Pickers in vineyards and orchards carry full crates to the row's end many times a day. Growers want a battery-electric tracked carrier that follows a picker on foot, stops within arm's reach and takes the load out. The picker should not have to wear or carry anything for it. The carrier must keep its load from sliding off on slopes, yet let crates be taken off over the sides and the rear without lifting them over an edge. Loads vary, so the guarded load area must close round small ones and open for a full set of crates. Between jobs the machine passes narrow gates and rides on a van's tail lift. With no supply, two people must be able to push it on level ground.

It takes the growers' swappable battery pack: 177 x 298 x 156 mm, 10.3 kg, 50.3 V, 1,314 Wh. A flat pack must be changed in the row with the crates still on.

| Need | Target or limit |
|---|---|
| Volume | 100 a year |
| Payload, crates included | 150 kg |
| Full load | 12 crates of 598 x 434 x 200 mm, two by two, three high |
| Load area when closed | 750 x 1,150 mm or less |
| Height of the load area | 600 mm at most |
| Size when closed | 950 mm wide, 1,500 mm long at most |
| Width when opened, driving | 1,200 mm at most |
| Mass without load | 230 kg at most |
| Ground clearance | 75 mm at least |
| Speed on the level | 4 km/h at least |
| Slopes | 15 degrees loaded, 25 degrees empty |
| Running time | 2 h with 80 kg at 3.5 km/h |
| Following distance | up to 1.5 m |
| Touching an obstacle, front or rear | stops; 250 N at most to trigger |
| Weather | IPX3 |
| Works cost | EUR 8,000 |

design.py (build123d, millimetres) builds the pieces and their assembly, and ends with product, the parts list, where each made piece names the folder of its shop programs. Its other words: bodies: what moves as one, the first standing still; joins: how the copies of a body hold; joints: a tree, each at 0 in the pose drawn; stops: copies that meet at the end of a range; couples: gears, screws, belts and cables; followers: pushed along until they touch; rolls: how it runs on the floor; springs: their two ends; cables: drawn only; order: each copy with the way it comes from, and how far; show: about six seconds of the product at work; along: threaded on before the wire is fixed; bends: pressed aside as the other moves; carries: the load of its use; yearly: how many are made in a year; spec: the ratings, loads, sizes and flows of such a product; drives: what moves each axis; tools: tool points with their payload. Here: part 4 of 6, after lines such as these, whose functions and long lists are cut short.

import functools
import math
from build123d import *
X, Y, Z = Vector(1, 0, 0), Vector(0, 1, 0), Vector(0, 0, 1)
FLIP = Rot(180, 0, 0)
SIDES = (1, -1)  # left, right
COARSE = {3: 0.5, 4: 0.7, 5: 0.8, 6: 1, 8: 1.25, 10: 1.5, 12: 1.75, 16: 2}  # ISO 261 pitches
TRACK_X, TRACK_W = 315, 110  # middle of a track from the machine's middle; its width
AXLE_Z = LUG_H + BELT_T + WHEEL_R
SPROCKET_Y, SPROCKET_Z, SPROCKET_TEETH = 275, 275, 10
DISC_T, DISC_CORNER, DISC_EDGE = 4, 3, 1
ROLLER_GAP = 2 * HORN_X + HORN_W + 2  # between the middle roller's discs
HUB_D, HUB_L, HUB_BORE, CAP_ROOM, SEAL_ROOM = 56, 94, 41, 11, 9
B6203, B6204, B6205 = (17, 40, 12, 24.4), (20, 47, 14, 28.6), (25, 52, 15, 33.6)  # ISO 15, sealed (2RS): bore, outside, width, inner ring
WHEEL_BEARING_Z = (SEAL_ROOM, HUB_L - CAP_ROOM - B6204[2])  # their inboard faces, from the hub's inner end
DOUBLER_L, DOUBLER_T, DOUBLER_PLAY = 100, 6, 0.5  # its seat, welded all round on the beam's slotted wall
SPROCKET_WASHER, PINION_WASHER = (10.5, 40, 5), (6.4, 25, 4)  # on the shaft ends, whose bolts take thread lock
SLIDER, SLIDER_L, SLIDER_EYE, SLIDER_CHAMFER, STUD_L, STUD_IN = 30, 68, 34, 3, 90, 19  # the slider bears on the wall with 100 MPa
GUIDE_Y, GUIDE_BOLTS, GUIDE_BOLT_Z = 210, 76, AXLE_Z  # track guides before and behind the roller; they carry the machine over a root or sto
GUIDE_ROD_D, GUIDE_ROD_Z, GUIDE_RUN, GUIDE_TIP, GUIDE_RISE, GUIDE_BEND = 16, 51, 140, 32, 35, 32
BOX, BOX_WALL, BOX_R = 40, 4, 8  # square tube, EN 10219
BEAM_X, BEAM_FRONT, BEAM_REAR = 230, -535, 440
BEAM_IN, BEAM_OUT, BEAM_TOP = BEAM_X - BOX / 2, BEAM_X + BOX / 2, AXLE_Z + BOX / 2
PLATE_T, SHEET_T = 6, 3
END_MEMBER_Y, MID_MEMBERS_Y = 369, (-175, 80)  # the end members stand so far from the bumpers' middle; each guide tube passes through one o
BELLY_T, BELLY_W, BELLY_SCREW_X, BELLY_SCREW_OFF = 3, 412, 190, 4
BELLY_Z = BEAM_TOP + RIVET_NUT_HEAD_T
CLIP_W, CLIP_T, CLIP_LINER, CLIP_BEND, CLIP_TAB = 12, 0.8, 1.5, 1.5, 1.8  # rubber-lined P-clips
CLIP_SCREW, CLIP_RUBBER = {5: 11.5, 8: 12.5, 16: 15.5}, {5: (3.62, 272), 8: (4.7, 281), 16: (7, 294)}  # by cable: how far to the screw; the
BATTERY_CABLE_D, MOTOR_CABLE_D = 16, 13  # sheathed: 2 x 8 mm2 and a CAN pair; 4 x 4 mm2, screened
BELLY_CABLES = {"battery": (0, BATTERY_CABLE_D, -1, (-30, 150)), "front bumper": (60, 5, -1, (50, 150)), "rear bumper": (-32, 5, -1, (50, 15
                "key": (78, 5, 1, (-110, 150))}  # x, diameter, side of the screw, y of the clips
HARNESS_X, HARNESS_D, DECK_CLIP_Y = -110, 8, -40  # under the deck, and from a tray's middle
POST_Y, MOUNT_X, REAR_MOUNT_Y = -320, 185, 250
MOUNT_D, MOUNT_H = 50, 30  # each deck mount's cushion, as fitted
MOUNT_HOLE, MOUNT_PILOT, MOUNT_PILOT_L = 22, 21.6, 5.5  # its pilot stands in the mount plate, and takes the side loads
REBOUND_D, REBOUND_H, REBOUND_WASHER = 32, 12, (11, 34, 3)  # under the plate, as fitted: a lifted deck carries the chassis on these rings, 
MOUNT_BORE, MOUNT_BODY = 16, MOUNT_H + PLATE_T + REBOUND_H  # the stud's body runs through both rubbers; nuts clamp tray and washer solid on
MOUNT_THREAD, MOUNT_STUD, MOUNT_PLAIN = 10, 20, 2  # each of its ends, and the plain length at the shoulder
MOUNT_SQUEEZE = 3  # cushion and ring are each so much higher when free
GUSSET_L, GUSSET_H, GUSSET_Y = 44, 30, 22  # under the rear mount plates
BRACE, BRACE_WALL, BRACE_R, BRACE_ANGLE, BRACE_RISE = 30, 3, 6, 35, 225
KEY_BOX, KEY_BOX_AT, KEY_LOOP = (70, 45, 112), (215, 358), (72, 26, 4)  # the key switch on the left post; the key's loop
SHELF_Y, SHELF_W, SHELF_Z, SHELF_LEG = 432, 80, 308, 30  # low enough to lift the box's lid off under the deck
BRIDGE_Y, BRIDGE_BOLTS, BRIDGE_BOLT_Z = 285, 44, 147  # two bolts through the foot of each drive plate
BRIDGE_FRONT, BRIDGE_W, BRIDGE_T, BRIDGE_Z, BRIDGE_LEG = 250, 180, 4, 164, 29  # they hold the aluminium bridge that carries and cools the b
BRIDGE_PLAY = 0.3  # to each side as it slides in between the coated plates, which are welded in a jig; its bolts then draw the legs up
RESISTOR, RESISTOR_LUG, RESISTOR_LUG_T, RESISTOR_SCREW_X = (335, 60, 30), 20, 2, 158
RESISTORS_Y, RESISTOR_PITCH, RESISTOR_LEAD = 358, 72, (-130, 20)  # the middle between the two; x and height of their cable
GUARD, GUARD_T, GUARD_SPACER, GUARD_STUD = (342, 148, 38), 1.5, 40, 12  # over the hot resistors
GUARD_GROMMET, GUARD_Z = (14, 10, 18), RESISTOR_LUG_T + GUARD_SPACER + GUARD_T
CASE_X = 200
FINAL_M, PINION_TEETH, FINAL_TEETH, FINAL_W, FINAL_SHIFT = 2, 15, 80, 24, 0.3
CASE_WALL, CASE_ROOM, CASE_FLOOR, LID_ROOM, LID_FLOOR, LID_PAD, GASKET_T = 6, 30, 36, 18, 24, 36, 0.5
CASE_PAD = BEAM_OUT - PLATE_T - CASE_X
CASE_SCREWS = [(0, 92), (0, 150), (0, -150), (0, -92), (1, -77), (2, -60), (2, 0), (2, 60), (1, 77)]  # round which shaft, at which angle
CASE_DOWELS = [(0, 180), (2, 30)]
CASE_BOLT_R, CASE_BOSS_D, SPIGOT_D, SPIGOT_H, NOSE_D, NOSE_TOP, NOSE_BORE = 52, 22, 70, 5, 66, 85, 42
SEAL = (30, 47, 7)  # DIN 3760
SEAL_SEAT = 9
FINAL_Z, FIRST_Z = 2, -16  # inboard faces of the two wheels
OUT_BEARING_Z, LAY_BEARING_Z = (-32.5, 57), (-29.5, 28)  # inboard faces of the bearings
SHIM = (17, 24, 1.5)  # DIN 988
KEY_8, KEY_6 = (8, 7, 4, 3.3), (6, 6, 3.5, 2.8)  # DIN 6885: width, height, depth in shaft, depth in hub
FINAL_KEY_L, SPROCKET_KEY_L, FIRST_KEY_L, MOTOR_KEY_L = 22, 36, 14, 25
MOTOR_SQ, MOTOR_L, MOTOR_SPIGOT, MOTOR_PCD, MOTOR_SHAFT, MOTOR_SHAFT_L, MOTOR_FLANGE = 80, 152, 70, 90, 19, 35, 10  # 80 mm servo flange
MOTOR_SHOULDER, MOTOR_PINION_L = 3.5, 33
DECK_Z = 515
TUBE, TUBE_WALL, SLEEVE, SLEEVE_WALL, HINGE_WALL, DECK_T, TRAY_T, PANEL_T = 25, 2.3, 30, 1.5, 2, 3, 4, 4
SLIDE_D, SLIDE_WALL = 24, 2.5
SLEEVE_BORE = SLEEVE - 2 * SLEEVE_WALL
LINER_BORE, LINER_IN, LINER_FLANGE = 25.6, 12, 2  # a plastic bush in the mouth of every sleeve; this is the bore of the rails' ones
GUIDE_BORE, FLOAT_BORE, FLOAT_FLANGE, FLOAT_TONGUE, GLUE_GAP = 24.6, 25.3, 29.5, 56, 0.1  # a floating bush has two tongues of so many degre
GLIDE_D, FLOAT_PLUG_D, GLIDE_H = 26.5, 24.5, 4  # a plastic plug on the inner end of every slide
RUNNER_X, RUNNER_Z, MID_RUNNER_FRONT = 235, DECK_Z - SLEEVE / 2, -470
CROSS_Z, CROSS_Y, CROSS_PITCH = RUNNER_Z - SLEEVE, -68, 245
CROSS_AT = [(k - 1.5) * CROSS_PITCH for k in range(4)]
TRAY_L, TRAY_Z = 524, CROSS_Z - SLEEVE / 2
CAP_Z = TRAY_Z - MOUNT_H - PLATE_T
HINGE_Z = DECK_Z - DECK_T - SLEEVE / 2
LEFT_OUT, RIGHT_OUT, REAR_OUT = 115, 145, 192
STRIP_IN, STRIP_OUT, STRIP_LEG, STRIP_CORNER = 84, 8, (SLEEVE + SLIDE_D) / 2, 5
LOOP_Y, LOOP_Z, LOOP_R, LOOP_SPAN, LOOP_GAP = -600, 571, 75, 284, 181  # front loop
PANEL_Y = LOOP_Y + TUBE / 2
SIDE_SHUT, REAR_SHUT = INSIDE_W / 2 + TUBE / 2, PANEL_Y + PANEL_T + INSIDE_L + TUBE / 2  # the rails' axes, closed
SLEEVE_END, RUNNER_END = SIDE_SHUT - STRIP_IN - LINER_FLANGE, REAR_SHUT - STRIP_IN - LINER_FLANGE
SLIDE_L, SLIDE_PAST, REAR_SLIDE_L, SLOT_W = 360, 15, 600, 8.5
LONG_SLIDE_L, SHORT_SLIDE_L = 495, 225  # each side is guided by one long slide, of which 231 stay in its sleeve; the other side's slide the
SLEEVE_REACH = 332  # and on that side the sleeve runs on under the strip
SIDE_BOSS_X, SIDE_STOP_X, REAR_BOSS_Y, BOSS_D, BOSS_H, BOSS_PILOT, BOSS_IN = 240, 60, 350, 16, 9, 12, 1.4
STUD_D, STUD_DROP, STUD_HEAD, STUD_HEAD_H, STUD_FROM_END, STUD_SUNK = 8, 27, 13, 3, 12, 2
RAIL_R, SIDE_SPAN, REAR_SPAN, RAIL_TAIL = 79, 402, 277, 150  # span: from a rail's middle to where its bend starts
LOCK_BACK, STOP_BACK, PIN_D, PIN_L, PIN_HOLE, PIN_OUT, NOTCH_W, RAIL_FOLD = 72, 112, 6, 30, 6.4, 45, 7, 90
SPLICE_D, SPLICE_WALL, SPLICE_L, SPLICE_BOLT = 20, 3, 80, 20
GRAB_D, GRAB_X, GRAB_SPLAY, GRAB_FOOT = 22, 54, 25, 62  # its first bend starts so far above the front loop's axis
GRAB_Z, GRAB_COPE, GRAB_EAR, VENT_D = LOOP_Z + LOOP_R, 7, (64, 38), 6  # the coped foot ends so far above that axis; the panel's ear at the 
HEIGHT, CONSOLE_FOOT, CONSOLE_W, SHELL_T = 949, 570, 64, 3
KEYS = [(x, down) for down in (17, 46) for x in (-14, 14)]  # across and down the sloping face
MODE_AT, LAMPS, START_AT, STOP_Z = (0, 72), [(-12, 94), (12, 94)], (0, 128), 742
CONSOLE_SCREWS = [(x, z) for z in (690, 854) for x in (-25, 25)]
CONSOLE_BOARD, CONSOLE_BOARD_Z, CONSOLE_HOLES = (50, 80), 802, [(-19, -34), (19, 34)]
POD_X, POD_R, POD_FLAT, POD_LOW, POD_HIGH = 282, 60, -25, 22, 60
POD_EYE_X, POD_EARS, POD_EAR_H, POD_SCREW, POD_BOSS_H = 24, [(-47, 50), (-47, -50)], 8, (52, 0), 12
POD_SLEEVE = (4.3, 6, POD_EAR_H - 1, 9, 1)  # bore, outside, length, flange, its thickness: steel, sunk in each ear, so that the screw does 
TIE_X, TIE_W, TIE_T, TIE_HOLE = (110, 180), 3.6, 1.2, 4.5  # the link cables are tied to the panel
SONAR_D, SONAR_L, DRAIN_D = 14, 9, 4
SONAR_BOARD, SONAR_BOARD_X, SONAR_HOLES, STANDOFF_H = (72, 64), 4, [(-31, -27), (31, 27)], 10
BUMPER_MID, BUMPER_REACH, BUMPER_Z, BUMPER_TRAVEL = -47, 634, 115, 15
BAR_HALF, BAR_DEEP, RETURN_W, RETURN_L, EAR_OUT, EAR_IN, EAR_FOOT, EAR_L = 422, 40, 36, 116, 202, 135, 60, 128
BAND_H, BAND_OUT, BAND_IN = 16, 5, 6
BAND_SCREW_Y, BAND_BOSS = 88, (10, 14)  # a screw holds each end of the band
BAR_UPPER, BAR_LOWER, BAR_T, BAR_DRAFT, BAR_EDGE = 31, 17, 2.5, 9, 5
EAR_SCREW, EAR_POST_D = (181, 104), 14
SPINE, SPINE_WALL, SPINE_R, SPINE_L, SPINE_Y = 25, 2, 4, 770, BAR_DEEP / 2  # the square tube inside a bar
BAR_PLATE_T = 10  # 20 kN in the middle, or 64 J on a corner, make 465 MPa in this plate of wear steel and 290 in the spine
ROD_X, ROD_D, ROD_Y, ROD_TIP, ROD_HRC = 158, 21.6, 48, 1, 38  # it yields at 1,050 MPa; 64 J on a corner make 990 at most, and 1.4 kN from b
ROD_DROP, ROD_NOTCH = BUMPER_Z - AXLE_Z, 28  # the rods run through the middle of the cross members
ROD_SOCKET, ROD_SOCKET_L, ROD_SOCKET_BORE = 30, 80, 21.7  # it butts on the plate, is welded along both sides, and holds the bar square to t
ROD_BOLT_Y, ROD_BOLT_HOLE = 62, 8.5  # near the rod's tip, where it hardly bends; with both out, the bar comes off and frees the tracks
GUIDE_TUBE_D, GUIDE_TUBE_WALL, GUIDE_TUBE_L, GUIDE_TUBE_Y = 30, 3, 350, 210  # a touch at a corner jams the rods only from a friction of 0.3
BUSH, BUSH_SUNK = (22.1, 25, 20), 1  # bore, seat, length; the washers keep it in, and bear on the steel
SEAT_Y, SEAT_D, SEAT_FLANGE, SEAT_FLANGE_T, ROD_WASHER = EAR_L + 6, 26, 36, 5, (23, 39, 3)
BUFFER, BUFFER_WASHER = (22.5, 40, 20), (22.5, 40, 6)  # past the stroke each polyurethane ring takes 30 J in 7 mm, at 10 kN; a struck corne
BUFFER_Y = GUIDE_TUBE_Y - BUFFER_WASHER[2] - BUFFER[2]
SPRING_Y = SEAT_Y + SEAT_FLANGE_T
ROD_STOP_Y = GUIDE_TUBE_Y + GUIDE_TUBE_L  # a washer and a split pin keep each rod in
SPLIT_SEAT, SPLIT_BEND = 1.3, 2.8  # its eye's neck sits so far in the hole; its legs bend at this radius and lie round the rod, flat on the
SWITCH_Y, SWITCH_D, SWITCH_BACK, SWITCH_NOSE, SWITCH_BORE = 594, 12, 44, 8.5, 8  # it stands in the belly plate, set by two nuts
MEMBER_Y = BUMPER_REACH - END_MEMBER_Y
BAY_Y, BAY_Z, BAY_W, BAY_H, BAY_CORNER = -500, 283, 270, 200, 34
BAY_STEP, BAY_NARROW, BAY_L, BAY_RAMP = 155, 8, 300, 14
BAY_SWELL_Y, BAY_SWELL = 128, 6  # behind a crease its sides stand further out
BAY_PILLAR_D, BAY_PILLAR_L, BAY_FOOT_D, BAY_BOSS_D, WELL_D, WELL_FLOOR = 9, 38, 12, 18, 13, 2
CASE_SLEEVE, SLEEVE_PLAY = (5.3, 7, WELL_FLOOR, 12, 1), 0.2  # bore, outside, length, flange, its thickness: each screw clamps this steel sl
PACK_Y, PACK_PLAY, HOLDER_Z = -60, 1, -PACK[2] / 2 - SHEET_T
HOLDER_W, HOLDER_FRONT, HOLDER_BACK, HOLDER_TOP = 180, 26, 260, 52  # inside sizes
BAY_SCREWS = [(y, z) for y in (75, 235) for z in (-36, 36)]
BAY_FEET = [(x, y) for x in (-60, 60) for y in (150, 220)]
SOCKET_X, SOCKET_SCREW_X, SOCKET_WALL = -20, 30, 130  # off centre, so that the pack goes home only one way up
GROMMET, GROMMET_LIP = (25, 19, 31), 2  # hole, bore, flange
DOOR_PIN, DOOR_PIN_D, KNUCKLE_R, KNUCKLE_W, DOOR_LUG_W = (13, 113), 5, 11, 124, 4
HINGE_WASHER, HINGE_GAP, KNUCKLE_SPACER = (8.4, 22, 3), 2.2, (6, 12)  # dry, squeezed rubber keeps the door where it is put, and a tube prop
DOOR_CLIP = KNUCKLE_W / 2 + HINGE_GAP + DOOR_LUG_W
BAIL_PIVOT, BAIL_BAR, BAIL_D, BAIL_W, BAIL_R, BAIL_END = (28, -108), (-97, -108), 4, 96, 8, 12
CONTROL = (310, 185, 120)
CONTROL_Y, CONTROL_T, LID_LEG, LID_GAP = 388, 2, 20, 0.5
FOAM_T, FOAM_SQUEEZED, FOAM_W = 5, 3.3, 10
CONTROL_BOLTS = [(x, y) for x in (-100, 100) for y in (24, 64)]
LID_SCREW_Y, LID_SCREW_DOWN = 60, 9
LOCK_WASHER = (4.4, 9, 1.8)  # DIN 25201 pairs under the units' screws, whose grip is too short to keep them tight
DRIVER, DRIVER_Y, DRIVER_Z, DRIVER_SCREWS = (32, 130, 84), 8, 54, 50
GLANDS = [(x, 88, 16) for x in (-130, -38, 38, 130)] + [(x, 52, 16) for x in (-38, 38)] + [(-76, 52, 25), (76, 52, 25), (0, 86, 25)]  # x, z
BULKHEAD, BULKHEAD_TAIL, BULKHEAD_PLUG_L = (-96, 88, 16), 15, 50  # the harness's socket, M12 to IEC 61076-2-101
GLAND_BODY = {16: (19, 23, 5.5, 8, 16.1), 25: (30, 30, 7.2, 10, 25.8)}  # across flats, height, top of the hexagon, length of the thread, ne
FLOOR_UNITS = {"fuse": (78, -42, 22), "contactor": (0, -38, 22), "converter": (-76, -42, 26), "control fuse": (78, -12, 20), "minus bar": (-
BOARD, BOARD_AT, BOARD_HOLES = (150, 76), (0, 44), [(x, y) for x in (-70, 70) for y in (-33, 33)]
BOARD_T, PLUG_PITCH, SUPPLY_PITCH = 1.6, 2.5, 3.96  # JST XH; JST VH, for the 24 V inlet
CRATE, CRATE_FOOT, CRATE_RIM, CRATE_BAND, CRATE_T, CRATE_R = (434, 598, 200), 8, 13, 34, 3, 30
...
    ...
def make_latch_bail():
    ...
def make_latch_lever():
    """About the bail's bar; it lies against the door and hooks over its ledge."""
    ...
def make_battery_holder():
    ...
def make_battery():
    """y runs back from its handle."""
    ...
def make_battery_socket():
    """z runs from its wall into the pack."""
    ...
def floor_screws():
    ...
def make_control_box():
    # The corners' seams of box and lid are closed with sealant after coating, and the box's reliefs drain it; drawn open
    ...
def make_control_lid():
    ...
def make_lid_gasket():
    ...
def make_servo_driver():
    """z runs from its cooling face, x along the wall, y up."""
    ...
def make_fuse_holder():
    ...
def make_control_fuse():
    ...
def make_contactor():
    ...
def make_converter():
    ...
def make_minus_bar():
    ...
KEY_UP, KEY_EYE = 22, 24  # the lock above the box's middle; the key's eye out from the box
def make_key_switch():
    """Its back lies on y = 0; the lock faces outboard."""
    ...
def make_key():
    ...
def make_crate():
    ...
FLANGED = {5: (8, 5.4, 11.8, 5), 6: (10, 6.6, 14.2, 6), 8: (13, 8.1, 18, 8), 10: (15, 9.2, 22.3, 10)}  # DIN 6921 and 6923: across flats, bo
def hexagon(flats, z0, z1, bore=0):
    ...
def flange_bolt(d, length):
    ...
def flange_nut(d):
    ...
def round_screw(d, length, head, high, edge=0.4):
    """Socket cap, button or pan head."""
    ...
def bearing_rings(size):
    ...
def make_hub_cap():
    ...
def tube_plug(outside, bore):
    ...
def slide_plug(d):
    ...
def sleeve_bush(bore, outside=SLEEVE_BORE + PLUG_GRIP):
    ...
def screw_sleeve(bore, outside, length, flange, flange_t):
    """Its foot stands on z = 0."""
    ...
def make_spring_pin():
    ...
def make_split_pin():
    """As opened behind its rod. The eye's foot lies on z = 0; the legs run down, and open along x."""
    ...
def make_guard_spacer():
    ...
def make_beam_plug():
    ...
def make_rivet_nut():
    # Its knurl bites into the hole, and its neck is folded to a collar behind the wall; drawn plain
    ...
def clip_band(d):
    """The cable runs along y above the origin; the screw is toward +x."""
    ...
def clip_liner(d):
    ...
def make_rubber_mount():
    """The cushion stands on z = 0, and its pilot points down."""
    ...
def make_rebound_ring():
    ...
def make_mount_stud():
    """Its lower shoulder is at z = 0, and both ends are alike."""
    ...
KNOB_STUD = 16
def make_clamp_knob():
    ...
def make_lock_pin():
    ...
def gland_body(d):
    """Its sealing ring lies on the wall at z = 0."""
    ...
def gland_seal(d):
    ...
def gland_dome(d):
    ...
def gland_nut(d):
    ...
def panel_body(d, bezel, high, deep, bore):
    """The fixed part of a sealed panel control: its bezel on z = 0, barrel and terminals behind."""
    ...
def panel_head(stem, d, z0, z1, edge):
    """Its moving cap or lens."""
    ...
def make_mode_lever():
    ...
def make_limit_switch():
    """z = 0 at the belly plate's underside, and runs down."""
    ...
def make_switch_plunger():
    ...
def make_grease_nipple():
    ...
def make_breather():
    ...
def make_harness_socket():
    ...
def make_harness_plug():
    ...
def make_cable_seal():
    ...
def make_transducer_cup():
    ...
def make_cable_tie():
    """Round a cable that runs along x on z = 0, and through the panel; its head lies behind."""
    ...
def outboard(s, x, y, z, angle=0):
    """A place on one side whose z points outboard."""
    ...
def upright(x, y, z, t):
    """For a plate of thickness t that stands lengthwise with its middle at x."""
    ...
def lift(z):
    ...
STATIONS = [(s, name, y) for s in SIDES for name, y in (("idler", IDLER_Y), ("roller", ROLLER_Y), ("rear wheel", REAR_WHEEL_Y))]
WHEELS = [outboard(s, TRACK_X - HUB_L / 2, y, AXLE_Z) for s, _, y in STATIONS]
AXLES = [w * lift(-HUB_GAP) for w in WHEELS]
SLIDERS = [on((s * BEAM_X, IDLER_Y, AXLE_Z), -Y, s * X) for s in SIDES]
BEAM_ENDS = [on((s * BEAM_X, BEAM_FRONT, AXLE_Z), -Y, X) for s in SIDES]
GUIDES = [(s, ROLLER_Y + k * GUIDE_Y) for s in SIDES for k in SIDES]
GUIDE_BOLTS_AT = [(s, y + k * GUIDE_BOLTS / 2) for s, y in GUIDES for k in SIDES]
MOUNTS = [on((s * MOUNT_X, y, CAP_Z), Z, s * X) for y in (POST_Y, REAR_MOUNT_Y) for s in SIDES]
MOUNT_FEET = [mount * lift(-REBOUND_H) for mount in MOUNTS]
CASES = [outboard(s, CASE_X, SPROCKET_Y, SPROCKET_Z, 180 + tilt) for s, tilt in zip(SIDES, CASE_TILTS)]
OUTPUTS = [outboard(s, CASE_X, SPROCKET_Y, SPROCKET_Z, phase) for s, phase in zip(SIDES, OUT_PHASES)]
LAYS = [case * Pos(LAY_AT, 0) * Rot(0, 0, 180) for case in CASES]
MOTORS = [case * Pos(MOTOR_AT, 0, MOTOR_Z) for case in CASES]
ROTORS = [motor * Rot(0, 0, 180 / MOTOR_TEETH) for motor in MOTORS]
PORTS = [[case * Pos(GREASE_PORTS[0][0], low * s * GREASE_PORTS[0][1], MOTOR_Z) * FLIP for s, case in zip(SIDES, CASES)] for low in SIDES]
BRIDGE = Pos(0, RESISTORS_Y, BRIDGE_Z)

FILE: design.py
BRIDGE_FEET = [outboard(s, BEAM_OUT, BRIDGE_Y + k * BRIDGE_BOLTS / 2, BRIDGE_BOLT_Z) for s in SIDES for k in SIDES]
RESISTORS = [BRIDGE * Pos(0, -k * RESISTOR_PITCH / 2) for k in SIDES]
RESISTOR_FEET = [place * Pos(s * RESISTOR_SCREW_X, 0) for place in RESISTORS for s in SIDES]
RESISTOR_OUTLET = BRIDGE * on((RESISTOR_LEAD[0], -GUARD[1] / 2, RESISTOR_LEAD[1]), -Y, X)
BUMPERS = [Pos(0, BUMPER_MID, BUMPER_Z) * Rot(0, 0, turn) * Pos(0, -BUMPER_REACH) for turn in (0, 180)]
RODS = [bar * on((s * ROD_X, 0, -ROD_DROP), Y, X) for bar in BUMPERS for s in SIDES]
EARS = [bar * Pos(s * EAR_SCREW[0], EAR_SCREW[1]) for bar in BUMPERS for s in SIDES]
BAND_ENDS = [bar * on((s * (BAR_HALF + BAND_OUT), BAND_SCREW_Y, 0), s * X, Y) for bar in BUMPERS for s in SIDES]
SWITCHES = [bar * on((s * ROD_X, SWITCH_Y, BELLY_Z - BUMPER_Z), -Z, X) for bar in BUMPERS for s in SIDES]
EXTENSIONS = [on((s * (SIDE_SHUT + out), CROSS_Y, HINGE_Z), Z, -s * Y) for s, out in zip(SIDES, (LEFT_OUT, RIGHT_OUT))] + [Pos(0, REAR_SHUT + REAR_OUT, HINGE_Z)]
SPANS = (SIDE_SPAN, SIDE_SPAN, REAR_SPAN)
SLIDE_LENGTHS = (SLIDE_L, SHORT_SLIDE_L, LONG_SLIDE_L, SLIDE_L)
SLIDES = [[e * on((at, SLIDE_PAST - length, -STRIP_LEG), Z, Y) for at, length in zip(CROSS_AT, SLIDE_LENGTHS)] for e in EXTENSIONS[:2]]
REAR_SLIDES = [EXTENSIONS[2] * on((x, -SLEEVE / 2 - REAR_SLIDE_L, RUNNER_Z - HINGE_Z), Z, Y) for x in (RUNNER_X, -RUNNER_X, 0)]
LOCKING = [on((0, CROSS_Y + at, CROSS_Z), Z, s * X) for s, at in zip(SIDES, CROSS_AT[1:3])]
MOUTHS = [[on((s * end, CROSS_Y - s * at, CROSS_Z), s * X, Z) for at, end in zip(CROSS_AT, (SLEEVE_END, SLEEVE_REACH, SLEEVE_END, SLEEVE_END))] for s in SIDES]
MOUTHS += [[on((x, RUNNER_END, RUNNER_Z), Y, Z) for x in (RUNNER_X, -RUNNER_X, 0)]]
SLIDE_ENDS = [[slide * on((0, 0, 0), -X) for slide in side] for side in SLIDES + [REAR_SLIDES]]
SLOTTED = 2  # which of an extension's slides guides it
HINGE_MOUTHS = [e * on((s * hinge_end(span), 0, 0), s * X) for e, span in zip(EXTENSIONS, SPANS) for s in SIDES]
CLAMPS = [sleeve * Pos(SIDE_BOSS_X, 0) for sleeve in LOCKING] + [Pos(s * RUNNER_X, REAR_BOSS_Y, RUNNER_Z) for s in SIDES]
STOPS = [sleeve * Pos(SIDE_STOP_X, 0) for sleeve in LOCKING] + [Pos(0, REAR_BOSS_Y, RUNNER_Z)]
SPLICES = [e * Pos(s * SPLICE_BOLT, 0, 2 * RAIL_R) for e in EXTENSIONS for s in SIDES]
CONSOLE = Pos(0, PANEL_Y, CONSOLE_FOOT)
KEY_PLACES, LAMP_PLACES = ([CONSOLE * face_place(*spot) for spot in spots] for spots in (KEYS, LAMPS))
MODE, START, E_STOP = CONSOLE * face_place(*MODE_AT), CONSOLE * face_place(*START_AT), CONSOLE * STOP_PLACE
PODS = [on((s * POD_X, PANEL_Y, LOOP_Z), -Y, s * X) for s in SIDES]
EYES = [pod * SONAR_PLACE for pod in PODS]
CABLE_SEALS = [pod * link_seal(s) for pod, s in zip(PODS, SIDES)] + [PODS[1] * harness_seal(-1)] + [CONSOLE * seal for seal in CONSOLE_SEALS]
SONAR_POSTS = [pod * Pos(SONAR_BOARD_X + x, y, -PANEL_T) for pod in PODS for x, y in SONAR_HOLES]
CONSOLE_BOARD_AT = on((0, PANEL_Y, CONSOLE_BOARD_Z), -Y, X)
CONSOLE_POSTS = [CONSOLE_BOARD_AT * Pos(x, y, -PANEL_T) for x, y in CONSOLE_HOLES]
TIES = [on((s * x, PANEL_Y, LINK_Z), -Y, X) for s in SIDES for x in TIE_X]
BAY = Pos(0, BAY_Y, BAY_Z)
PILLARS = [(BAY * on((s * (HOLDER_W / 2 + SHEET_T), y, z), s * X), y) for s in SIDES for y, z in BAY_SCREWS]
SOCKET = BAY * on((SOCKET_X, HOLDER_BACK, 0), -Y, X)
BOX_AT = Pos(0, CONTROL_Y, SHELF_Z)
BOARD_POSTS = [BOX_AT * Pos(BOARD_AT[0] + x, BOARD_AT[1] + y) for x, y in BOARD_HOLES]
DRIVERS = [BOX_AT * on((s * (CONTROL[0] / 2 - CONTROL_T), DRIVER_Y, DRIVER_Z), -s * X, -s * Y) for s in SIDES]
LID_SCREWS = [BOX_AT * on((s * CONTROL[0] / 2, k * LID_SCREW_Y, CONTROL[2] - LID_SCREW_DOWN), s * X) for s in SIDES for k in SIDES]
*GLAND_PLACES, BULKHEAD_AT = [BOX_AT * on((x, -CONTROL[1] / 2, z), -Y, X) for x, z, _ in [*GLANDS, BULKHEAD]]
SMALL_GLANDS, LARGE_GLANDS = ([place for place, gland in zip(GLAND_PLACES, GLANDS) if gland[2] == d] for d in GLAND_BODY)
BELLY_CLIPS = {name: [on((x, y, BELLY_Z + BELLY_T), Z, side * X) for y in clips] for name, (x, _, side, clips) in BELLY_CABLES.items()}
LARGE_CLIPS, *SMALL_CLIPS = BELLY_CLIPS.values()
DECK_CLIPS = [on((HARNESS_X, CROSS_Y + s * CROSS_PITCH + DECK_CLIP_Y, TRAY_Z), -Z, X) for s in SIDES]
CLIP_SCREWS = [(place * Pos(CLIP_SCREW[d], 0), BELLY_T) for name, (_, d, *_) in BELLY_CABLES.items() for place in BELLY_CLIPS[name]] + [(place * Pos(CLIP_SCREW[HARNESS_D], 0), TRAY_T) for place in DECK_CLIPS]
UNITS = {name: BOX_AT * Pos(x, y, CONTROL_T) for name, (x, y, _) in FLOOR_UNITS.items()}
UNIT_SCREWS = [d * Pos(s * DRIVER_SCREWS, 0, -CONTROL_T) * FLIP for d in DRIVERS for s in SIDES] + [BOX_AT * Pos(x, y) * FLIP for x, y in floor_screws()]
KEY_SWITCH = Pos(KEY_BOX_AT[0], POST_Y - BOX / 2, KEY_BOX_AT[1])
KEY = KEY_SWITCH * Pos(KEY_BOX[0] / 2, -KEY_BOX[1] / 2, KEY_UP)

CRATES = [Pos(x, y, DECK_Z + level * (CRATE[2] - CRATE_FOOT)) for level in range(3) for y in CRATE_Y for x in CRATE_X]


def copies(piece, places):
    return [place * piece for place in places]


if __name__ == "__main__":
    inner4, outer4 = bearing_rings(B6204)
    inner3, outer3 = bearing_rings(B6203)
    inner5, outer5 = bearing_rings(B6205)
    wheel_bearings = [w * lift(z) for w in WHEELS for z in WHEEL_BEARING_Z]
    lay_bearings = [lay * lift(z) for lay in LAYS for z in LAY_BEARING_Z]
    out_bearings = [out * lift(z) for out in OUTPUTS for z in OUT_BEARING_Z]
    behind = lift(-SHELL_T) * FLIP
    assembly = Compound(children=[
        *copies(make_track_beam(), [on((s * BEAM_X, BEAM_FRONT, AXLE_Z), X, Y) for s in SIDES]),  # Track beam
        *copies(make_axle_sleeve(), [outboard(s, BEAM_IN, y, AXLE_Z) for s, name, y in STATIONS if name != "idler"]),  # Axle sleeve
        *copies(make_beam_doubler(), [outboard(s, BEAM_OUT, BEAM_FRONT + IDLER_SLOT[0], AXLE_Z) for s in SIDES]),  # Beam doubler
        *copies(make_beam_end_plate(), BEAM_ENDS),  # Beam end plate
        *copies(make_beam_plug(), [on((s * BEAM_X, BEAM_REAR, AXLE_Z), Y, X) for s in SIDES]),  # Beam plug
        *copies(make_end_cross_member(), [bar * Pos(0, MEMBER_Y, AXLE_Z - BUMPER_Z) for bar in BUMPERS]),  # End cross member
        *copies(make_middle_cross_member(), [Pos(0, y, AXLE_Z) * turn for y, turn in zip(MID_MEMBERS_Y, (lift(0), FLIP))]),  # Middle cross member
        *copies(make_guide_tube(), [rod * lift(GUIDE_TUBE_Y) for rod in RODS]),  # Guide tube
        Pos(BEAM_X, POST_Y, BEAM_TOP) * make_switch_post(),  # Switch post-1
        Pos(-BEAM_X, POST_Y, BEAM_TOP) * make_post(),  # Post-1
        *copies(make_brace(), [Pos(s * BEAM_X, POST_Y + BOX / 2 + BRACE_RISE * math.tan(math.radians(BRACE_ANGLE)), BEAM_TOP) * Rot(BRACE_ANGLE, 0, 90) for s in SIDES]),  # Brace
        *copies(make_drive_plate(), [upright(s * (BEAM_OUT - PLATE_T / 2), SPROCKET_Y, SPROCKET_Z, PLATE_T) for s in SIDES]),  # Drive plate
        *copies(make_mount_plate(), MOUNTS),  # Mount plate
        *copies(make_mount_gusset(), [on((s * (BEAM_OUT - PLATE_T), REAR_MOUNT_Y + k * GUSSET_Y, CAP_Z), s * Y, -s * X) * lift(-PLATE_T / 2) for s in SIDES for k in SIDES]),  # Mount gusset
        Pos(0, SHELF_Y, SHELF_Z) * make_box_shelf(),  # Box shelf-1
        on((0, CRADLE_Y, CRADLE_Z), Z, Y) * make_battery_cradle(),  # Battery cradle-1
        *copies(make_rivet_nut(), [Pos(x, y, BEAM_TOP) for x, y in BELLY_SCREWS]),  # Belly nut
        lift(BELLY_Z) * make_belly_plate(),  # Belly plate-1
        *copies(flange_bolt(6, 20), [Pos(x, y, BELLY_Z + BELLY_T) for x, y in BELLY_SCREWS]),  # Belly bolt
        *copies(clip_band(BATTERY_CABLE_D), LARGE_CLIPS),  # Large cable clip
        *copies(clip_liner(BATTERY_CABLE_D), LARGE_CLIPS),  # Large clip liner
        *copies(clip_band(5), sum(SMALL_CLIPS, [])),  # Small cable clip
        *copies(clip_liner(5), sum(SMALL_CLIPS, [])),  # Small clip liner
        *copies(clip_band(HARNESS_D), DECK_CLIPS),  # Harness clip
        *copies(clip_liner(HARNESS_D), DECK_CLIPS),  # Harness clip liner
        *copies(round_screw(5, 12, 9.5, 2.75, 2.3), [place * lift(CLIP_TAB) for place, _ in CLIP_SCREWS]),  # Clip screw
        *copies(flange_nut(5), [place * lift(-sheet) * FLIP for place, sheet in CLIP_SCREWS]),  # Clip nut
        *copies(make_track(), [Pos(s * TRACK_X, 0) for s in SIDES]),  # Track
        *copies(make_wheel_hub(), WHEELS),  # Wheel hub
        *copies(make_wheel_disc(), [w * lift(HUB_L / 2) * turn * lift(DISC_T + ROLLER_GAP / 2 * (name == "roller")) for w, (_, name, _) in zip(WHEELS, STATIONS) for turn in (FLIP, lift(0))]),  # Wheel disc
        *copies(inner4, wheel_bearings),  # Wheel bearing inner
        *copies(outer4, wheel_bearings),  # Wheel bearing outer
        *copies(make_wheel_spacer(), [w * lift(HUB_SHOULDERS[0]) for w in WHEELS]),  # Wheel spacer
        *copies(make_shaft_seal(), WHEELS),  # Hub seal
        *copies(make_axle_collar(), [axle for axle, (_, name, _) in zip(AXLES, STATIONS) if name != "idler"]),  # Axle collar
        *copies(make_idler_collar(), [axle * lift(DOUBLER_T) for axle, (_, name, _) in zip(AXLES, STATIONS) if name == "idler"]),  # Idler collar
        *copies(make_axle(), AXLES),  # Axle
        *copies(make_hub_cap(), [w * lift(HUB_L) for w in WHEELS]),  # Hub cap
        *copies(make_tension_slider(), SLIDERS),  # Tension slider
        *copies(turned([(0, 0), (6, 0), (6, -STUD_L), (0, -STUD_L)]), [slider * lift(SLIDER_EYE - STUD_IN + STUD_L) for slider in SLIDERS]),  # Tension stud
        *copies(hexagon(18, 0, 10.8, 12), [end * lift(PLATE_T) for end in BEAM_ENDS]),  # Tension nut
        *copies(hexagon(18, 0, 6, 12), [end * lift(PLATE_T + 10.8) for end in BEAM_ENDS]),  # Tension lock nut
        *copies(make_guide_plate(), [upright(s * TRACK_X, y, GUIDE_BOLT_Z, PLATE_T) for s, y in GUIDES]),  # Guide plate
        *copies(make_guide_rod(), [on((s * TRACK_X, y, GUIDE_ROD_Z), Z, Y) for s, y in GUIDES]),  # Guide rod
        *copies(make_guide_spacer(), [outboard(s, TRACK_X - PLATE_T / 2, y, GUIDE_BOLT_Z) for s, y in GUIDE_BOLTS_AT]),  # Guide spacer
        *copies(flange_bolt(10, 20), [outboard(s, TRACK_X + PLATE_T / 2, y, GUIDE_BOLT_Z) for s, y in GUIDE_BOLTS_AT]),  # Guide bolt
        *copies(make_gear_case(), CASES),  # Gear case
        *copies(make_case_gasket(), [case * lift(-GASKET_T) for case in CASES]),  # Case gasket
        *copies(make_gear_cover(), [case * lift(-GASKET_T) for case in CASES]),  # Gear cover
        *copies(turned([(0, 0), (3, 0), (3, 16), (0, 16)]), [case * Pos(x, y, -8) for case in CASES for x, y in case_spots(CASE_DOWELS)]),  # Case dowel
        *copies(round_screw(6, 30, 10, 6), [case * Pos(x, y, -GASKET_T - LID_SCREW_SEAT) * FLIP for case in CASES for x, y in case_spots(CASE_SCREWS)]),  # Case screw
        *copies(flange_bolt(8, 20), [case * Pos(*polar(CASE_BOLT_R, 45 + 90 * k), CASE_PAD + PLATE_T) for case in CASES for k in range(4)]),  # Case bolt
        *copies(make_output_shaft(), OUTPUTS),  # Output shaft
        *copies(key_shape(KEY_8, FINAL_KEY_L, Rectangle), [out * FINAL_KEY for out in OUTPUTS]),  # Final gear key
        *copies(make_final_gear(), [out * lift(FINAL_Z) for out in OUTPUTS]),  # Final gear
        *copies(make_gear_spacer(), [out * lift(FINAL_Z + FINAL_W) for out in OUTPUTS]),  # Gear spacer
        *copies(inner5, out_bearings),  # Output bearing inner
        *copies(outer5, out_bearings),  # Output bearing outer
        *copies(make_seal_sleeve(), [out * lift(OUT_BEARING_Z[1] + B6205[2]) for out in OUTPUTS]),  # Seal sleeve
        *copies(make_shaft_seal(), [case * lift(NOSE_TOP - SEAL_SEAT + SEAL[2]) * FLIP for case in CASES]),  # Shaft seal
        *copies(key_shape(KEY_8, SPROCKET_KEY_L), [out * SPROCKET_KEY for out in OUTPUTS]),  # Sprocket key
        *copies(make_sprocket(), [out * lift(TRACK_X - CASE_X) for out in OUTPUTS]),  # Sprocket
        *copies(ring(*SPROCKET_WASHER), [out * lift(OUT_END + 1) for out in OUTPUTS]),  # Sprocket washer
        *copies(flange_bolt(10, 25), [out * lift(OUT_END + 1 + SPROCKET_WASHER[2]) for out in OUTPUTS]),  # Sprocket bolt
        *copies(make_layshaft(), LAYS),  # Layshaft
        *copies(key_shape(KEY_6, FIRST_KEY_L), [lay * FIRST_KEY for lay in LAYS]),  # First gear key
        *copies(make_first_gear(), [lay * lift(FIRST_Z) for lay in LAYS]),  # First gear
        *copies(ring(*SHIM), [lay * lift(FIRST_Z - SHIM[2]) for lay in LAYS]),  # Support ring
        *copies(inner3, lay_bearings),  # Layshaft bearing inner
        *copies(outer3, lay_bearings),  # Layshaft bearing outer
        *copies(make_servo_motor(), MOTORS),  # Servo motor
        *copies(make_servo_shaft(), ROTORS),  # Servo rotor
        *copies(make_brake_lever(), [motor * RELEASE for motor in MOTORS]),  # Brake lever
        *copies(key_shape(KEY_6, MOTOR_KEY_L), [rotor * MOTOR_KEY for rotor in ROTORS]),  # Motor key
        *copies(make_motor_pinion(), [rotor * lift(MOTOR_SHOULDER) for rotor in ROTORS]),  # Motor pinion
        *copies(ring(*PINION_WASHER), [rotor * lift(MOTOR_SHOULDER + MOTOR_PINION_L) for rotor in ROTORS]),  # Pinion washer
        *copies(flange_bolt(6, 16), [rotor * lift(MOTOR_SHOULDER + MOTOR_PINION_L + PINION_WASHER[2]) for rotor in ROTORS]),  # Pinion bolt
        *copies(round_screw(6, 20, 10, 6), [motor * Pos(*polar(MOTOR_PCD / 2, 45 + 90 * k), -MOTOR_FLANGE) * FLIP for motor in MOTORS for k in range(4)]),  # Motor screw
        *copies(make_grease_nipple(), PORTS[0]),  # Grease nipple
        *copies(make_breather(), PORTS[1]),  # Breather
        BRIDGE * make_resistor_bridge(),  # Resistor bridge-1
        *copies(flange_bolt(8, 20), BRIDGE_FEET),  # Bridge bolt
        *copies(flange_nut(8), [foot * lift(-PLATE_T - BRIDGE_PLAY - BRIDGE_T) * FLIP for foot in BRIDGE_FEET]),  # Bridge nut
        *copies(make_brake_resistor(), RESISTORS),  # Brake resistor
        *copies(make_guard_spacer(), [foot * lift(RESISTOR_LUG_T) for foot in RESISTOR_FEET]),  # Guard spacer
        BRIDGE * lift(GUARD_Z) * FLIP * make_resistor_guard(),  # Resistor guard-1
        RESISTOR_OUTLET * rubber_grommet(*GUARD_GROMMET, GUARD_T),  # Guard grommet-1
        *copies(round_screw(5, 10, 9.5, 2.75, 2.3), [foot * lift(GUARD_Z) for foot in RESISTOR_FEET]),  # Guard screw
        *copies(flange_nut(5), [foot * lift(-BRIDGE_T) * FLIP for foot in RESISTOR_FEET]),  # Resistor nut
        *copies(make_bumper_plate(), [bar * lift(-BAR_PLATE_T / 2) for bar in BUMPERS]),  # Bumper plate
        *copies(make_bumper_spine(), [bar * Pos(0, SPINE_Y, (BAR_PLATE_T + SPINE) / 2) for bar in BUMPERS]),  # Bumper spine
        *copies(make_rod_socket(), [rod * lift(BAR_DEEP) for rod in RODS]),  # Rod socket
        *copies(make_ear_post(), EARS),  # Ear post
        *copies(make_band_boss(), [end * lift(-BAND_OUT - BAND_IN) * FLIP for end in BAND_ENDS]),  # Band boss
        *copies(make_bumper_rod(), RODS),  # Bumper rod
        *copies(flange_bolt(8, 16), [rod * on((0, -ROD_SOCKET / 2, ROD_BOLT_Y), -Y, X) for rod in RODS]),  # Rod bolt
        *copies(make_bumper_band(), BUMPERS),  # Bumper band
        *copies(round_screw(5, 20, 9.5, 2.75, 2.3), BAND_ENDS),  # Band screw
        *copies(make_upper_bumper_shell(), [bar * lift(BAND_H / 2) for bar in BUMPERS]),  # Upper bumper shell
        *copies(make_lower_bumper_shell(), [bar * Rot(0, 180, 0) * lift(BAND_H / 2) for bar in BUMPERS]),  # Lower bumper shell
        *copies(flange_bolt(6, 12), [ear * lift(EAR_POST[1] + BAR_T) for ear in EARS]),  # Ear bolt
        *copies(round_screw(6, 12, 10.5, 3.3, 2.8), [ear * lift(EAR_POST[0] - BAR_T) * FLIP for ear in EARS]),  # Lower shell screw
        *copies(make_spring_seat(), [rod * lift(SEAT_Y) for rod in RODS]),  # Spring seat
        *copies(make_bumper_spring(), [rod * lift(SPRING_Y) for rod in RODS]),  # Bumper spring
        *copies(ring(*BUFFER_WASHER), [rod * lift(y) * FLIP for rod in RODS for y in (BUFFER_Y, GUIDE_TUBE_Y)]),  # Spring washer
        *copies(ring(*BUFFER), [rod * lift(BUFFER_Y) for rod in RODS]),  # Bumper buffer
        *copies(ring(*BUSH), [rod * end * lift(BUSH_SUNK) for rod in RODS for end in (lift(GUIDE_TUBE_Y), lift(ROD_STOP_Y) * FLIP)]),  # Rod bush
        *copies(ring(*ROD_WASHER), [rod * lift(ROD_STOP_Y) for rod in RODS]),  # Stop washer
        *copies(make_split_pin(), [rod * on((s * (SPLIT_SEAT - ROD_D / 2), 0, ROD_PIN_Y), -s * X, Y) for rod, s in zip(RODS, SIDES * 2)]),  # Rod pin
        *copies(make_limit_switch(), SWITCHES),  # Bumper switch
        *copies(make_switch_plunger(), SWITCHES),  # Switch plunger
        *copies(hexagon(18, 0, 6, SWITCH_D), [switch * side for switch in SWITCHES for side in (lift(-BELLY_T) * FLIP, lift(0))]),  # Switch nut
        BAY * make_battery_holder(),  # Battery holder-1
        *copies(make_holder_foot(), [BAY * Pos(x, y, -BAY_H / 2) for x, y in BAY_FEET]),  # Holder foot
        BAY * make_lower_battery_case(),  # Lower battery case-1
        BAY * make_upper_battery_case(),  # Upper battery case-1
        *copies(make_long_pillar(), [place for place, y in PILLARS if y > BAY_SWELL_Y]),  # Long pillar
        *copies(make_short_pillar(), [place for place, y in PILLARS if y < BAY_SWELL_Y]),  # Short pillar
        *copies(screw_sleeve(*CASE_SLEEVE), [place * lift(pillar_length(y)) for place, y in PILLARS]),  # Case screw sleeve
        *copies(round_screw(5, 10, 9.5, 2.75, 2.3), [place * lift(pillar_length(y) + WELL_FLOOR + CASE_SLEEVE[4]) for place, y in PILLARS]),  # Battery case screw
        *copies(flange_bolt(6, 12), [Pos(x, BAY_Y + y, CRADLE_Z - SHEET_T) * FLIP for x, y in BAY_FEET]),  # Cradle bolt
        BAY * on((SOCKET_X, BAY_L, 0), Y) * rubber_grommet(*GROMMET, SHELL_T),  # Bay grommet-1
        SOCKET * make_battery_socket(),  # Battery socket-1
        *copies(round_screw(5, 12, 9.5, 2.75, 2.3), [SOCKET * Pos(s * SOCKET_SCREW_X, 0, -SHEET_T) * FLIP for s in SIDES]),  # Socket screw
        BAY * Pos(0, PACK_Y) * make_battery(),  # Battery-1
        BAY * make_battery_door(),  # Battery door-1
        *copies(make_door_pad(), [BAY * place for place in PAD_PLACES]),  # Door pad
        BAY * on((-KNUCKLE_ROOM / 2, *DOOR_PIN), X) * make_knuckle_spacer(),  # Knuckle spacer-1
        *copies(ring(*HINGE_WASHER), [BAY * on((s * (KNUCKLE_W + HINGE_GAP - HINGE_WASHER[2]) / 2, *DOOR_PIN), s * X) for s in SIDES]),  # Hinge washer
        BAY * on((0, *DOOR_PIN), X) * make_door_pin(),  # Door pin-1
        *copies(make_door_pin_clip(), [BAY * on((s * DOOR_CLIP, *DOOR_PIN), s * X, -s * Y) for s in SIDES]),  # Door pin clip
        BAY * on((0, *BAIL_PIVOT), -Y, X) * make_latch_bail(),  # Latch bail-1
        BAY * Pos(0, *BAIL_BAR) * make_latch_lever(),  # Latch lever-1
        BOX_AT * make_control_box(),  # Control box-1
        BOX_AT * lift(CONTROL[2] + FOAM_SQUEEZED + CONTROL_T) * FLIP * make_control_lid(),  # Control lid-1
        BOX_AT * lift(CONTROL[2] + FOAM_SQUEEZED - FOAM_T) * make_lid_gasket(),  # Lid gasket-1
        *copies(turned([(2, -0.9), (2.7, -0.9), (2.7, 0), (3.95, 0), (3.95, 2), (2, 2)]), [screw * lift(-CONTROL_T) * FLIP for screw in LID_SCREWS]),  # Lid nut
        *copies(round_screw(4, 8, 7.6, 2.2, 1.9), [screw * lift(CONTROL_T + LID_GAP) for screw in LID_SCREWS]),  # Lid screw
        *copies(flange_bolt(6, 16), [BOX_AT * Pos(x, y, CONTROL_T) for x, y in CONTROL_BOLTS]),  # Box bolt
        *copies(flange_nut(6), [BOX_AT * Pos(x, y, -SHEET_T) * FLIP for x, y in CONTROL_BOLTS]),  # Box nut
        *copies(make_servo_driver(), DRIVERS),  # Servo driver
        UNITS["fuse"] * make_fuse_holder(),  # Main fuse-1
        UNITS["control fuse"] * make_control_fuse(),  # Control fuse-1
        UNITS["contactor"] * make_contactor(),  # Contactor-1
        UNITS["converter"] * make_converter(),  # Converter-1
        UNITS["minus bar"] * make_minus_bar(),  # Minus bar-1
        *copies(ring(*LOCK_WASHER), UNIT_SCREWS),  # Unit lock washer
        *copies(round_screw(4, 12, 7.6, 2.2, 1.9), [place * lift(LOCK_WASHER[2]) for place in UNIT_SCREWS]),  # Unit screw
        *copies(ring(3, 4.2, STANDOFF_H), BOARD_POSTS + SONAR_POSTS + CONSOLE_POSTS),  # Standoff
        BOX_AT * Pos(*BOARD_AT, STANDOFF_H) * make_controller_board(),  # Controller board-1
        *copies(round_screw(3, 6, 5.6, 2.4, 1.2), [post * lift(STANDOFF_H + BOARD_T) for post in BOARD_POSTS + SONAR_POSTS + CONSOLE_POSTS]),  # Board screw

        *copies(gland_body(16), SMALL_GLANDS),  # Cable gland
        *copies(gland_seal(16), SMALL_GLANDS),  # Gland seal
        *copies(gland_dome(16), SMALL_GLANDS),  # Gland dome
        *copies(gland_nut(16), SMALL_GLANDS),  # Gland nut
        *copies(gland_body(25), LARGE_GLANDS),  # Large gland
        *copies(gland_seal(25), LARGE_GLANDS),  # Large gland seal
        *copies(gland_dome(25), LARGE_GLANDS),  # Large gland dome
        *copies(gland_nut(25), LARGE_GLANDS),  # Large gland nut
        BULKHEAD_AT * make_harness_socket(),  # Harness socket-1
        BULKHEAD_AT * hexagon(19, -CONTROL_T - 3, -CONTROL_T, BULKHEAD[2]),  # Harness socket nut-1
        BULKHEAD_AT * make_harness_plug(),  # Harness plug-1
        KEY_SWITCH * make_key_switch(),  # Key switch-1
        *copies(round_screw(5, 50, 8.5, 5), [Pos(BEAM_X, POST_Y, BEAM_TOP) * on(hole[0], Y) for hole in post_holes()]),  # Key switch screw
        KEY * make_key(),  # Key-1
        *copies(make_rubber_mount(), [mount * lift(PLATE_T) for mount in MOUNTS]),  # Rubber mount
        *copies(make_mount_stud(), MOUNT_FEET),  # Mount stud
        *copies(make_rebound_ring(), MOUNT_FEET),  # Rebound ring
        *copies(ring(*REBOUND_WASHER), [foot * FLIP for foot in MOUNT_FEET]),  # Rebound washer
        *copies(flange_nut(MOUNT_THREAD), [foot * end for foot in MOUNT_FEET for end in (lift(-REBOUND_WASHER[2]) * FLIP, lift(MOUNT_BODY + TRAY_T))]),  # Mount nut
        Pos(0, CROSS_Y - CROSS_PITCH, TRAY_Z) * make_front_tray(),  # Front tray-1
        Pos(0, CROSS_Y + CROSS_PITCH, TRAY_Z) * make_rear_tray(),  # Rear tray-1
        *copies(make_cross_sleeve(), [Pos(0, CROSS_Y + CROSS_AT[k], CROSS_Z) for k in (0, 3)]),  # Cross sleeve
        *copies(make_locking_sleeve(), LOCKING),  # Locking sleeve
        *copies(make_outer_runner(), [on((s * RUNNER_X, RUNNER_END, RUNNER_Z), Z, -Y) for s in SIDES]),  # Outer runner
        on((0, RUNNER_END, RUNNER_Z), Z, -Y) * make_middle_runner(),  # Middle runner-1
        on((0, MID_RUNNER_FRONT, RUNNER_Z), -Y) * tube_plug(SLEEVE, SLEEVE_BORE),  # Runner plug-1
        *copies(make_screw_boss(), [place * lift(-SLEEVE / 2) for place in CLAMPS + STOPS]),  # Screw boss
        *copies(make_clamp_knob(), [place * lift(-SLIDE_D / 2 - KNOB_STUD) * FLIP for place in CLAMPS]),  # Clamp knob
        *copies(flange_bolt(8, 16), [place * lift(-SLEEVE / 2 - BOSS_H) * FLIP for place in STOPS]),  # Stop bolt
        on((0, PANEL_Y + PANEL_T, LOOP_Z), -Y, X) * make_front_panel(),  # Front panel-1
        Pos(0, LOOP_Y, LOOP_Z) * make_front_loop(),  # Front loop-1
        *copies(tube_plug(TUBE, TUBE - 2 * TUBE_WALL), [on((s * LOOP_GAP, LOOP_Y, LOOP_Z - LOOP_R), -s * X) for s in SIDES]),  # Loop plug
        Pos(GRAB_X, LOOP_Y, GRAB_Z) * make_left_grab_loop(),  # Left grab loop-1
        Pos(-GRAB_X, LOOP_Y, GRAB_Z) * make_right_grab_loop(),  # Right grab loop-1
        *copies(make_side_strip(), EXTENSIONS[:2]),  # Side strip
        EXTENSIONS[2] * make_rear_strip(),  # Rear strip-1
        *copies(make_side_hinge_sleeve(), EXTENSIONS[:2]),  # Side hinge sleeve
        EXTENSIONS[2] * make_rear_hinge_sleeve(),  # Rear hinge sleeve-1
        *copies(make_side_slide(), [side[k] for side in SLIDES for k in (0, 3)]),  # Side slide
        *copies(make_short_side_slide(), [side[1] for side in SLIDES]),  # Short side slide
        *copies(make_slotted_side_slide(), [side[2] for side in SLIDES]),  # Slotted side slide
        *copies(make_rope_stud(), [slide * Pos(length - STUD_FROM_END, 0, -SLIDE_D / 2) for side in SLIDES for slide, length in zip(side, SLIDE_LENGTHS)]),  # Rope stud
        *copies(slide_plug(GLIDE_D), [side[SLOTTED] for side in SLIDE_ENDS]),  # Slide plug
        *copies(sleeve_bush(GUIDE_BORE), [side[SLOTTED] for side in MOUTHS]),  # Slide bush
        *copies(slide_plug(FLOAT_PLUG_D), [end for side in SLIDE_ENDS for k, end in enumerate(side) if k != SLOTTED]),  # Floating plug
        *copies(make_floating_bush(), [mouth for side in MOUTHS for k, mouth in enumerate(side) if k != SLOTTED]),  # Floating bush
        *copies(sleeve_bush(LINER_BORE), HINGE_MOUTHS),  # Sleeve bush
        *copies(make_rear_slide(), REAR_SLIDES[:2]),  # Rear slide
        REAR_SLIDES[2] * make_slotted_rear_slide(),  # Slotted rear slide-1
        *copies(make_side_rail_half(), [e * Rot(0, 0, turn) for e in EXTENSIONS[:2] for turn in (0, 180)]),  # Side rail half
        *copies(make_rear_rail_half(), [EXTENSIONS[2] * Rot(0, 0, turn) for turn in (0, 180)]),  # Rear rail half
        *copies(make_rail_splice(), [e * lift(2 * RAIL_R) for e in EXTENSIONS]),  # Rail splice
        *copies(flange_bolt(6, 35), [place * lift(TUBE / 2) for place in SPLICES]),  # Splice bolt
        *copies(flange_nut(6), [place * lift(-TUBE / 2) * FLIP for place in SPLICES]),  # Splice nut
        *copies(make_spring_pin(), [e * on((s * (span - STOP_BACK), 0.5 - TUBE / 2, 0), Y) for e, span in zip(EXTENSIONS, SPANS) for s in SIDES]),  # Rail stop pin
        *copies(make_lock_pin(), [e * Pos(s * (span - LOCK_BACK), 0, SLEEVE / 2 + DECK_T) for e, span in zip(EXTENSIONS, SPANS) for s in SIDES]),  # Rail lock pin
        CONSOLE * make_console(),  # Console-1
        CONSOLE * Plane.XZ.location * make_console_gasket(),  # Console gasket-1
        *copies(panel_body(12, 17, 2, 26, 10), KEY_PLACES),  # Drive button
        *copies(panel_head(10, 14, 4, 7, 1.5), KEY_PLACES),  # Drive button cap
        MODE * panel_body(12, 17, 3, 26, 6),  # Mode switch-1
        MODE * make_mode_lever(),  # Mode lever-1
        *copies(hexagon(15, 0, 3, 12), [place * behind for place in KEY_PLACES + [MODE]]),  # Button nut
        *copies(panel_body(10, 14, 2, 24, 8), LAMP_PLACES),  # Lamp
        LAMP_PLACES[0] * panel_head(8, 12, 2, 7, 4),  # Yellow lens-1
        LAMP_PLACES[1] * panel_head(8, 12, 2, 7, 4),  # Green lens-1
        *copies(hexagon(13, 0, 2.5, 10), [place * behind for place in LAMP_PLACES]),  # Lamp nut
        START * panel_body(22, 30, 8, 36, 18),  # Start button-1
        START * panel_head(18, 40, 12, 19, 3),  # Start button cap-1
        E_STOP * panel_body(22, 30, 9, 40, 18),  # Emergency stop-1
        E_STOP * panel_head(18, 38, 14, 28, 8),  # Emergency stop head-1
        *copies(ring(22, 29, 6), [START * behind, E_STOP * behind]),  # Fixing ring
        PODS[0] * make_left_pod(),  # Left pod-1
        PODS[1] * make_right_pod(),  # Right pod-1
        *copies(make_pod_gasket(), PODS),  # Pod gasket
        *copies(make_cable_seal(), CABLE_SEALS),  # Cable seal
        *copies(make_transducer_cup(), EYES),  # Transducer cup
        *copies(turned([(0, 0), (SONAR_D / 2, 0), (SONAR_D / 2, -SONAR_L), (0, -SONAR_L)]), EYES),  # Transducer
        *copies(make_sonar_board(), [pod * Pos(SONAR_BOARD_X, 0, STANDOFF_H - PANEL_T) for pod in PODS]),  # Sonar board
        CONSOLE_BOARD_AT * lift(STANDOFF_H - PANEL_T) * make_console_board(),  # Console board-1
        *copies(make_cable_tie(), TIES),  # Cable tie
        *copies(round_screw(4.2, 13, 8, 3.1, 1.5), [on((x, PANEL_Y + PANEL_T, z), Y) for x, z in CONSOLE_SCREWS + [(x, LOOP_Z + z) for x, z in pod_spots([POD_SCREW])]]),  # Shell screw
        *copies(screw_sleeve(*POD_SLEEVE), [pod * Pos(x, y) for pod in PODS for x, y in POD_EARS]),  # Pod screw sleeve
        *copies(round_screw(4, 12, 7.6, 2.2, 1.9), [pod * Pos(x, y, POD_EAR_H) for pod in PODS for x, y in POD_EARS]),  # Pod screw
        *copies(make_crate(), CRATES),  # Crate
    ])


# ================================================================ product
BLACK, BLUE, ZINC, BRIGHT = "black paint", "#8fb6dc paint", "zinc steel", "bright steel"
STEEL, STRONG, GEAR_STEEL, CASTING = "mild steel S235", "structural steel S355", "alloy steel 42CrMo4", "cast iron"
SIDE_NAMES, DECK_NAMES, END_NAMES = ("left", "right"), ("left", "right", "rear"), ("front", "rear")


def thread(male, d, start, end, pitch=None):
    return {"male": male, "d": d, "pitch": pitch or COARSE[d], "from": list(start), "to": list(end)}


def down(male, d, z0, z1, x=0, y=0, pitch=None):
    return thread(male, d, (x, y, z0), (x, y, z1), pitch)


def made(material, finish, *names):
    return {name: {"folder": name.lower().replace(" ", "_"), "material": material, "finish": finish} for name in names}


def unit(name, material, finish, grams, *threads, **more):
    return {"bought": name, "material": material, "finish": finish, "grams": grams, **({"threads": list(threads)} if threads else {}), **more}


def bolt(d, length):
    return unit(f"hex flange bolt M{d} x {length}, class 8.8, zinc plated, DIN 6921", "steel, class 8.8", ZINC, round(0.0062 * d * d * (length + 2.8 * d)), down(True, d, 0, -length))


def nut(d):
    return unit(f"hex flange nut M{d}, class 8, serrated, DIN 6923", "steel, class 8", ZINC, round(0.013 * d ** 3), down(False, d, 0, FLANGED[d][3]))


def key(size, length, form="A"):
    return unit(f"parallel key DIN6885 {form} {size[0]} x {size[1]} x {length}, steel C45", "steel C45", BRIGHT, round(size[0] * size[1] * length * 0.0072))


def c(name, *numbers):
    return [f"{name}-{n}" for n in numbers or (1,)]


def nth(name, k, each=1):
    """The copies that belong to the k-th of several like assemblies."""
    return c(name, *range(k * each + 1, (k + 1) * each + 1))


def spot(place, *point):
    return [round(v, 3) for v in (place * Pos(*point or (0, 0, 0))).position]


def way(place, *direction):
    return [round(a - b, 5) for a, b in zip((place * Pos(*direction or (0, 0, 1))).position, place.position)]


SERVO = "servo motor 48 V 1000 W 3000 rpm 3.2 N m, 80 mm flange, with shaft seal, encoder and 24 V spring brake 4 N m with detented hand release and its NC monitoring contact"
MOUNT = f"two-piece rubber mount, cushion {MOUNT_D} x {MOUNT_H + MOUNT_SQUEEZE} and rebound ring {REBOUND_D} x {REBOUND_H + MOUNT_SQUEEZE} when free, for a {MOUNT_BORE} mm shank and a {MOUNT_HOLE} mm hole"
LIMIT = "sealed ball plunger limit switch M12, 1 NC with positive opening, IP67, 24 V 1 A"
HARNESS_SOCKET = "panel socket M12, 17 pins, IP67, with M16 x 1.5 thread, nut and leads"
KEY_UNIT, MODE_UNIT, LAMP_UNIT = "panel push button 12 mm, momentary, IP67, 2 A", "sealed rotary selector switch M12, two positions, 24 V 2 A", "panel indicator lamp 10 mm, LED, 24 V DC, IP67"
START_UNIT, STOP_UNIT = "mushroom push button 22 mm, 40 mm head, momentary, 1 NO, IP65", "emergency stop button 22 mm, 38 mm head, twist release, 2 NC, IP65"
KEY_SWITCH_UNIT = "key switch 80 V 5 A in a sealed enclosure, IP65"
P_CLIP = "P-clip {} mm, band 12 wide, rubber-lined steel, M5"
GLAND, LARGE_GLAND = "cable gland M16 x 1.5, cable 4.5 to 10 mm, nylon, IP68", "cable gland M25 x 1.5, cable 9 to 17 mm, nylon, IP68"
# Every screw and nut without a serrated flange takes medium thread lock, which also seals the case bolts' holes.
pieces = {
    **made(STEEL, BLACK, "Track beam", "Beam end plate", "End cross member", "Middle cross member", "Post", "Switch post", "Brace", "Box shelf", "Battery cradle", "Belly plate", "Wheel hub", "Guide plate",
           "Axle sleeve", "Wheel disc", "Battery holder", "Holder foot", "Long pillar", "Short pillar"),
    **made("wear steel 450 HB", BLACK, "Bumper plate"),
    **made(STRONG, BLACK, "Bumper spine"),
    **made(STEEL, BLACK, "Ear post", "Band boss"),
    **made(GEAR_STEEL, "black zinc steel", "Bumper rod"),
    **made(STRONG, "black zinc steel", "Spring seat"),
    **made(STRONG, BLACK, "Drive plate", "Mount plate", "Mount gusset", "Guide tube", "Beam doubler", "Guide rod", "Guide spacer"),
    **made(STEEL, ZINC, "Rail splice"),
    **made(STRONG, ZINC, "Wheel spacer", "Tension slider"),
    **made(STEEL, BRIGHT, "Gear spacer"),
    **made(GEAR_STEEL, ZINC, "Axle"),
    **made("ductile iron", BLACK, "Sprocket"),
    **made(CASTING, "#a9aaa8 paint", "Gear case", "Gear cover"),
    **made("card", "dark green", "Case gasket"),
    **made(GEAR_STEEL, BRIGHT, "Output shaft", "Layshaft", "Final gear", "First gear", "Motor pinion"),
    **made("stainless steel 420", "stainless steel", "Seal sleeve", "Axle collar", "Idler collar"),
    **made("ASA", "#d9dade plastic", "Upper bumper shell", "Lower bumper shell"),
    **made("acetal (POM)", "black plastic", "Knuckle spacer"),
    **made("stainless steel 304", "stainless steel", "Bumper spring", "Door pin", "Latch bail"),
    **made("PP", "#2b2b2e plastic", "Upper battery case", "Lower battery case", "Battery door"),
    **made("PA12", "#6b6e73 plastic", "Latch lever"),
    **made("PA12", "black plastic", "Console", "Left pod", "Right pod"),
    **made("PA6", "black plastic", "Floating bush"),
    **made("aluminium 5052-H32", "#e6e0d2 paint", "Control box", "Control lid"),
    **made("aluminium 5052-H32", "black anodised aluminium", "Resistor bridge", "Resistor guard"),
    **made("foam", "black rubber", "Lid gasket", "Console gasket", "Pod gasket"),
    **made("FR4", "green", "Controller board", "Sonar board", "Console board"),
    **made(STEEL, BLUE, "Front tray", "Rear tray", "Cross sleeve", "Locking sleeve", "Outer runner", "Middle runner", "Screw boss", "Front panel", "Front loop", "Left grab loop", "Right grab loop", "Side strip", "Rear strip",
           "Side hinge sleeve", "Rear hinge sleeve", "Side slide", "Short side slide", "Slotted side slide", "Rope stud", "Rear slide", "Side rail half", "Rear rail half"),
    **made("cold-drawn steel E355+SR", BLUE, "Slotted rear slide"),  # it yields at 450 MPa, and sees 194 when it is drawn out and loaded
    **made(STRONG, BLACK, "Rod socket"),
    **made(GEAR_STEEL, ZINC, "Mount stud"),
    "Track": unit("rubber track 110 x 60 x 40 links, steel cord", "rubber", "#2a292b rubber", 9500),
    "Beam plug": unit("ribbed tube end plug for tube 40 x 40 x 4", "LDPE", "black plastic", 9),
    "Runner plug": unit("ribbed tube end plug for round tube 30", "LDPE", "black plastic", 4),
    "Loop plug": unit("ribbed tube end plug for round tube 25", "LDPE", "black plastic", 3),
    "Slide plug": unit("ribbed glide plug for round tube 24, sliding in a 27 mm bore", "acetal (POM)", "black plastic", 5),
    "Floating plug": unit("ribbed glide plug for round tube 24, head 24.5", "acetal (POM)", "black plastic", 4),
    "Slide bush": unit("ribbed flanged sliding bush for telescopic round tubes 24 in 30", "acetal (POM)", "black plastic", 2),
    "Sleeve bush": unit("ribbed flanged sliding bush for telescopic round tubes 25 in 30", "acetal (POM)", "black plastic", 2),
    "Hub cap": unit("ribbed hub dust cap for a 47 mm bore", "LDPE", "dark grey plastic", 6),
    **{f"{where} bearing {part}": {"bought": f"BEARING {size}"} for where, size in (("Wheel", 6204), ("Output", 6205), ("Layshaft", 6203)) for part in ("inner", "outer")},
    **{name: unit("heavy washer {} x {} x {}, steel C45".format(*size), "steel C45", ZINC, round(0.0062 * (size[1] ** 2 - size[0] ** 2) * size[2]))
       for name, size in (("Sprocket washer", SPROCKET_WASHER), ("Pinion washer", PINION_WASHER), ("Spring washer", BUFFER_WASHER))},
    "Support ring": unit("support ring DIN 988 17 x 24 x 1.5", "spring steel", BRIGHT, 3),
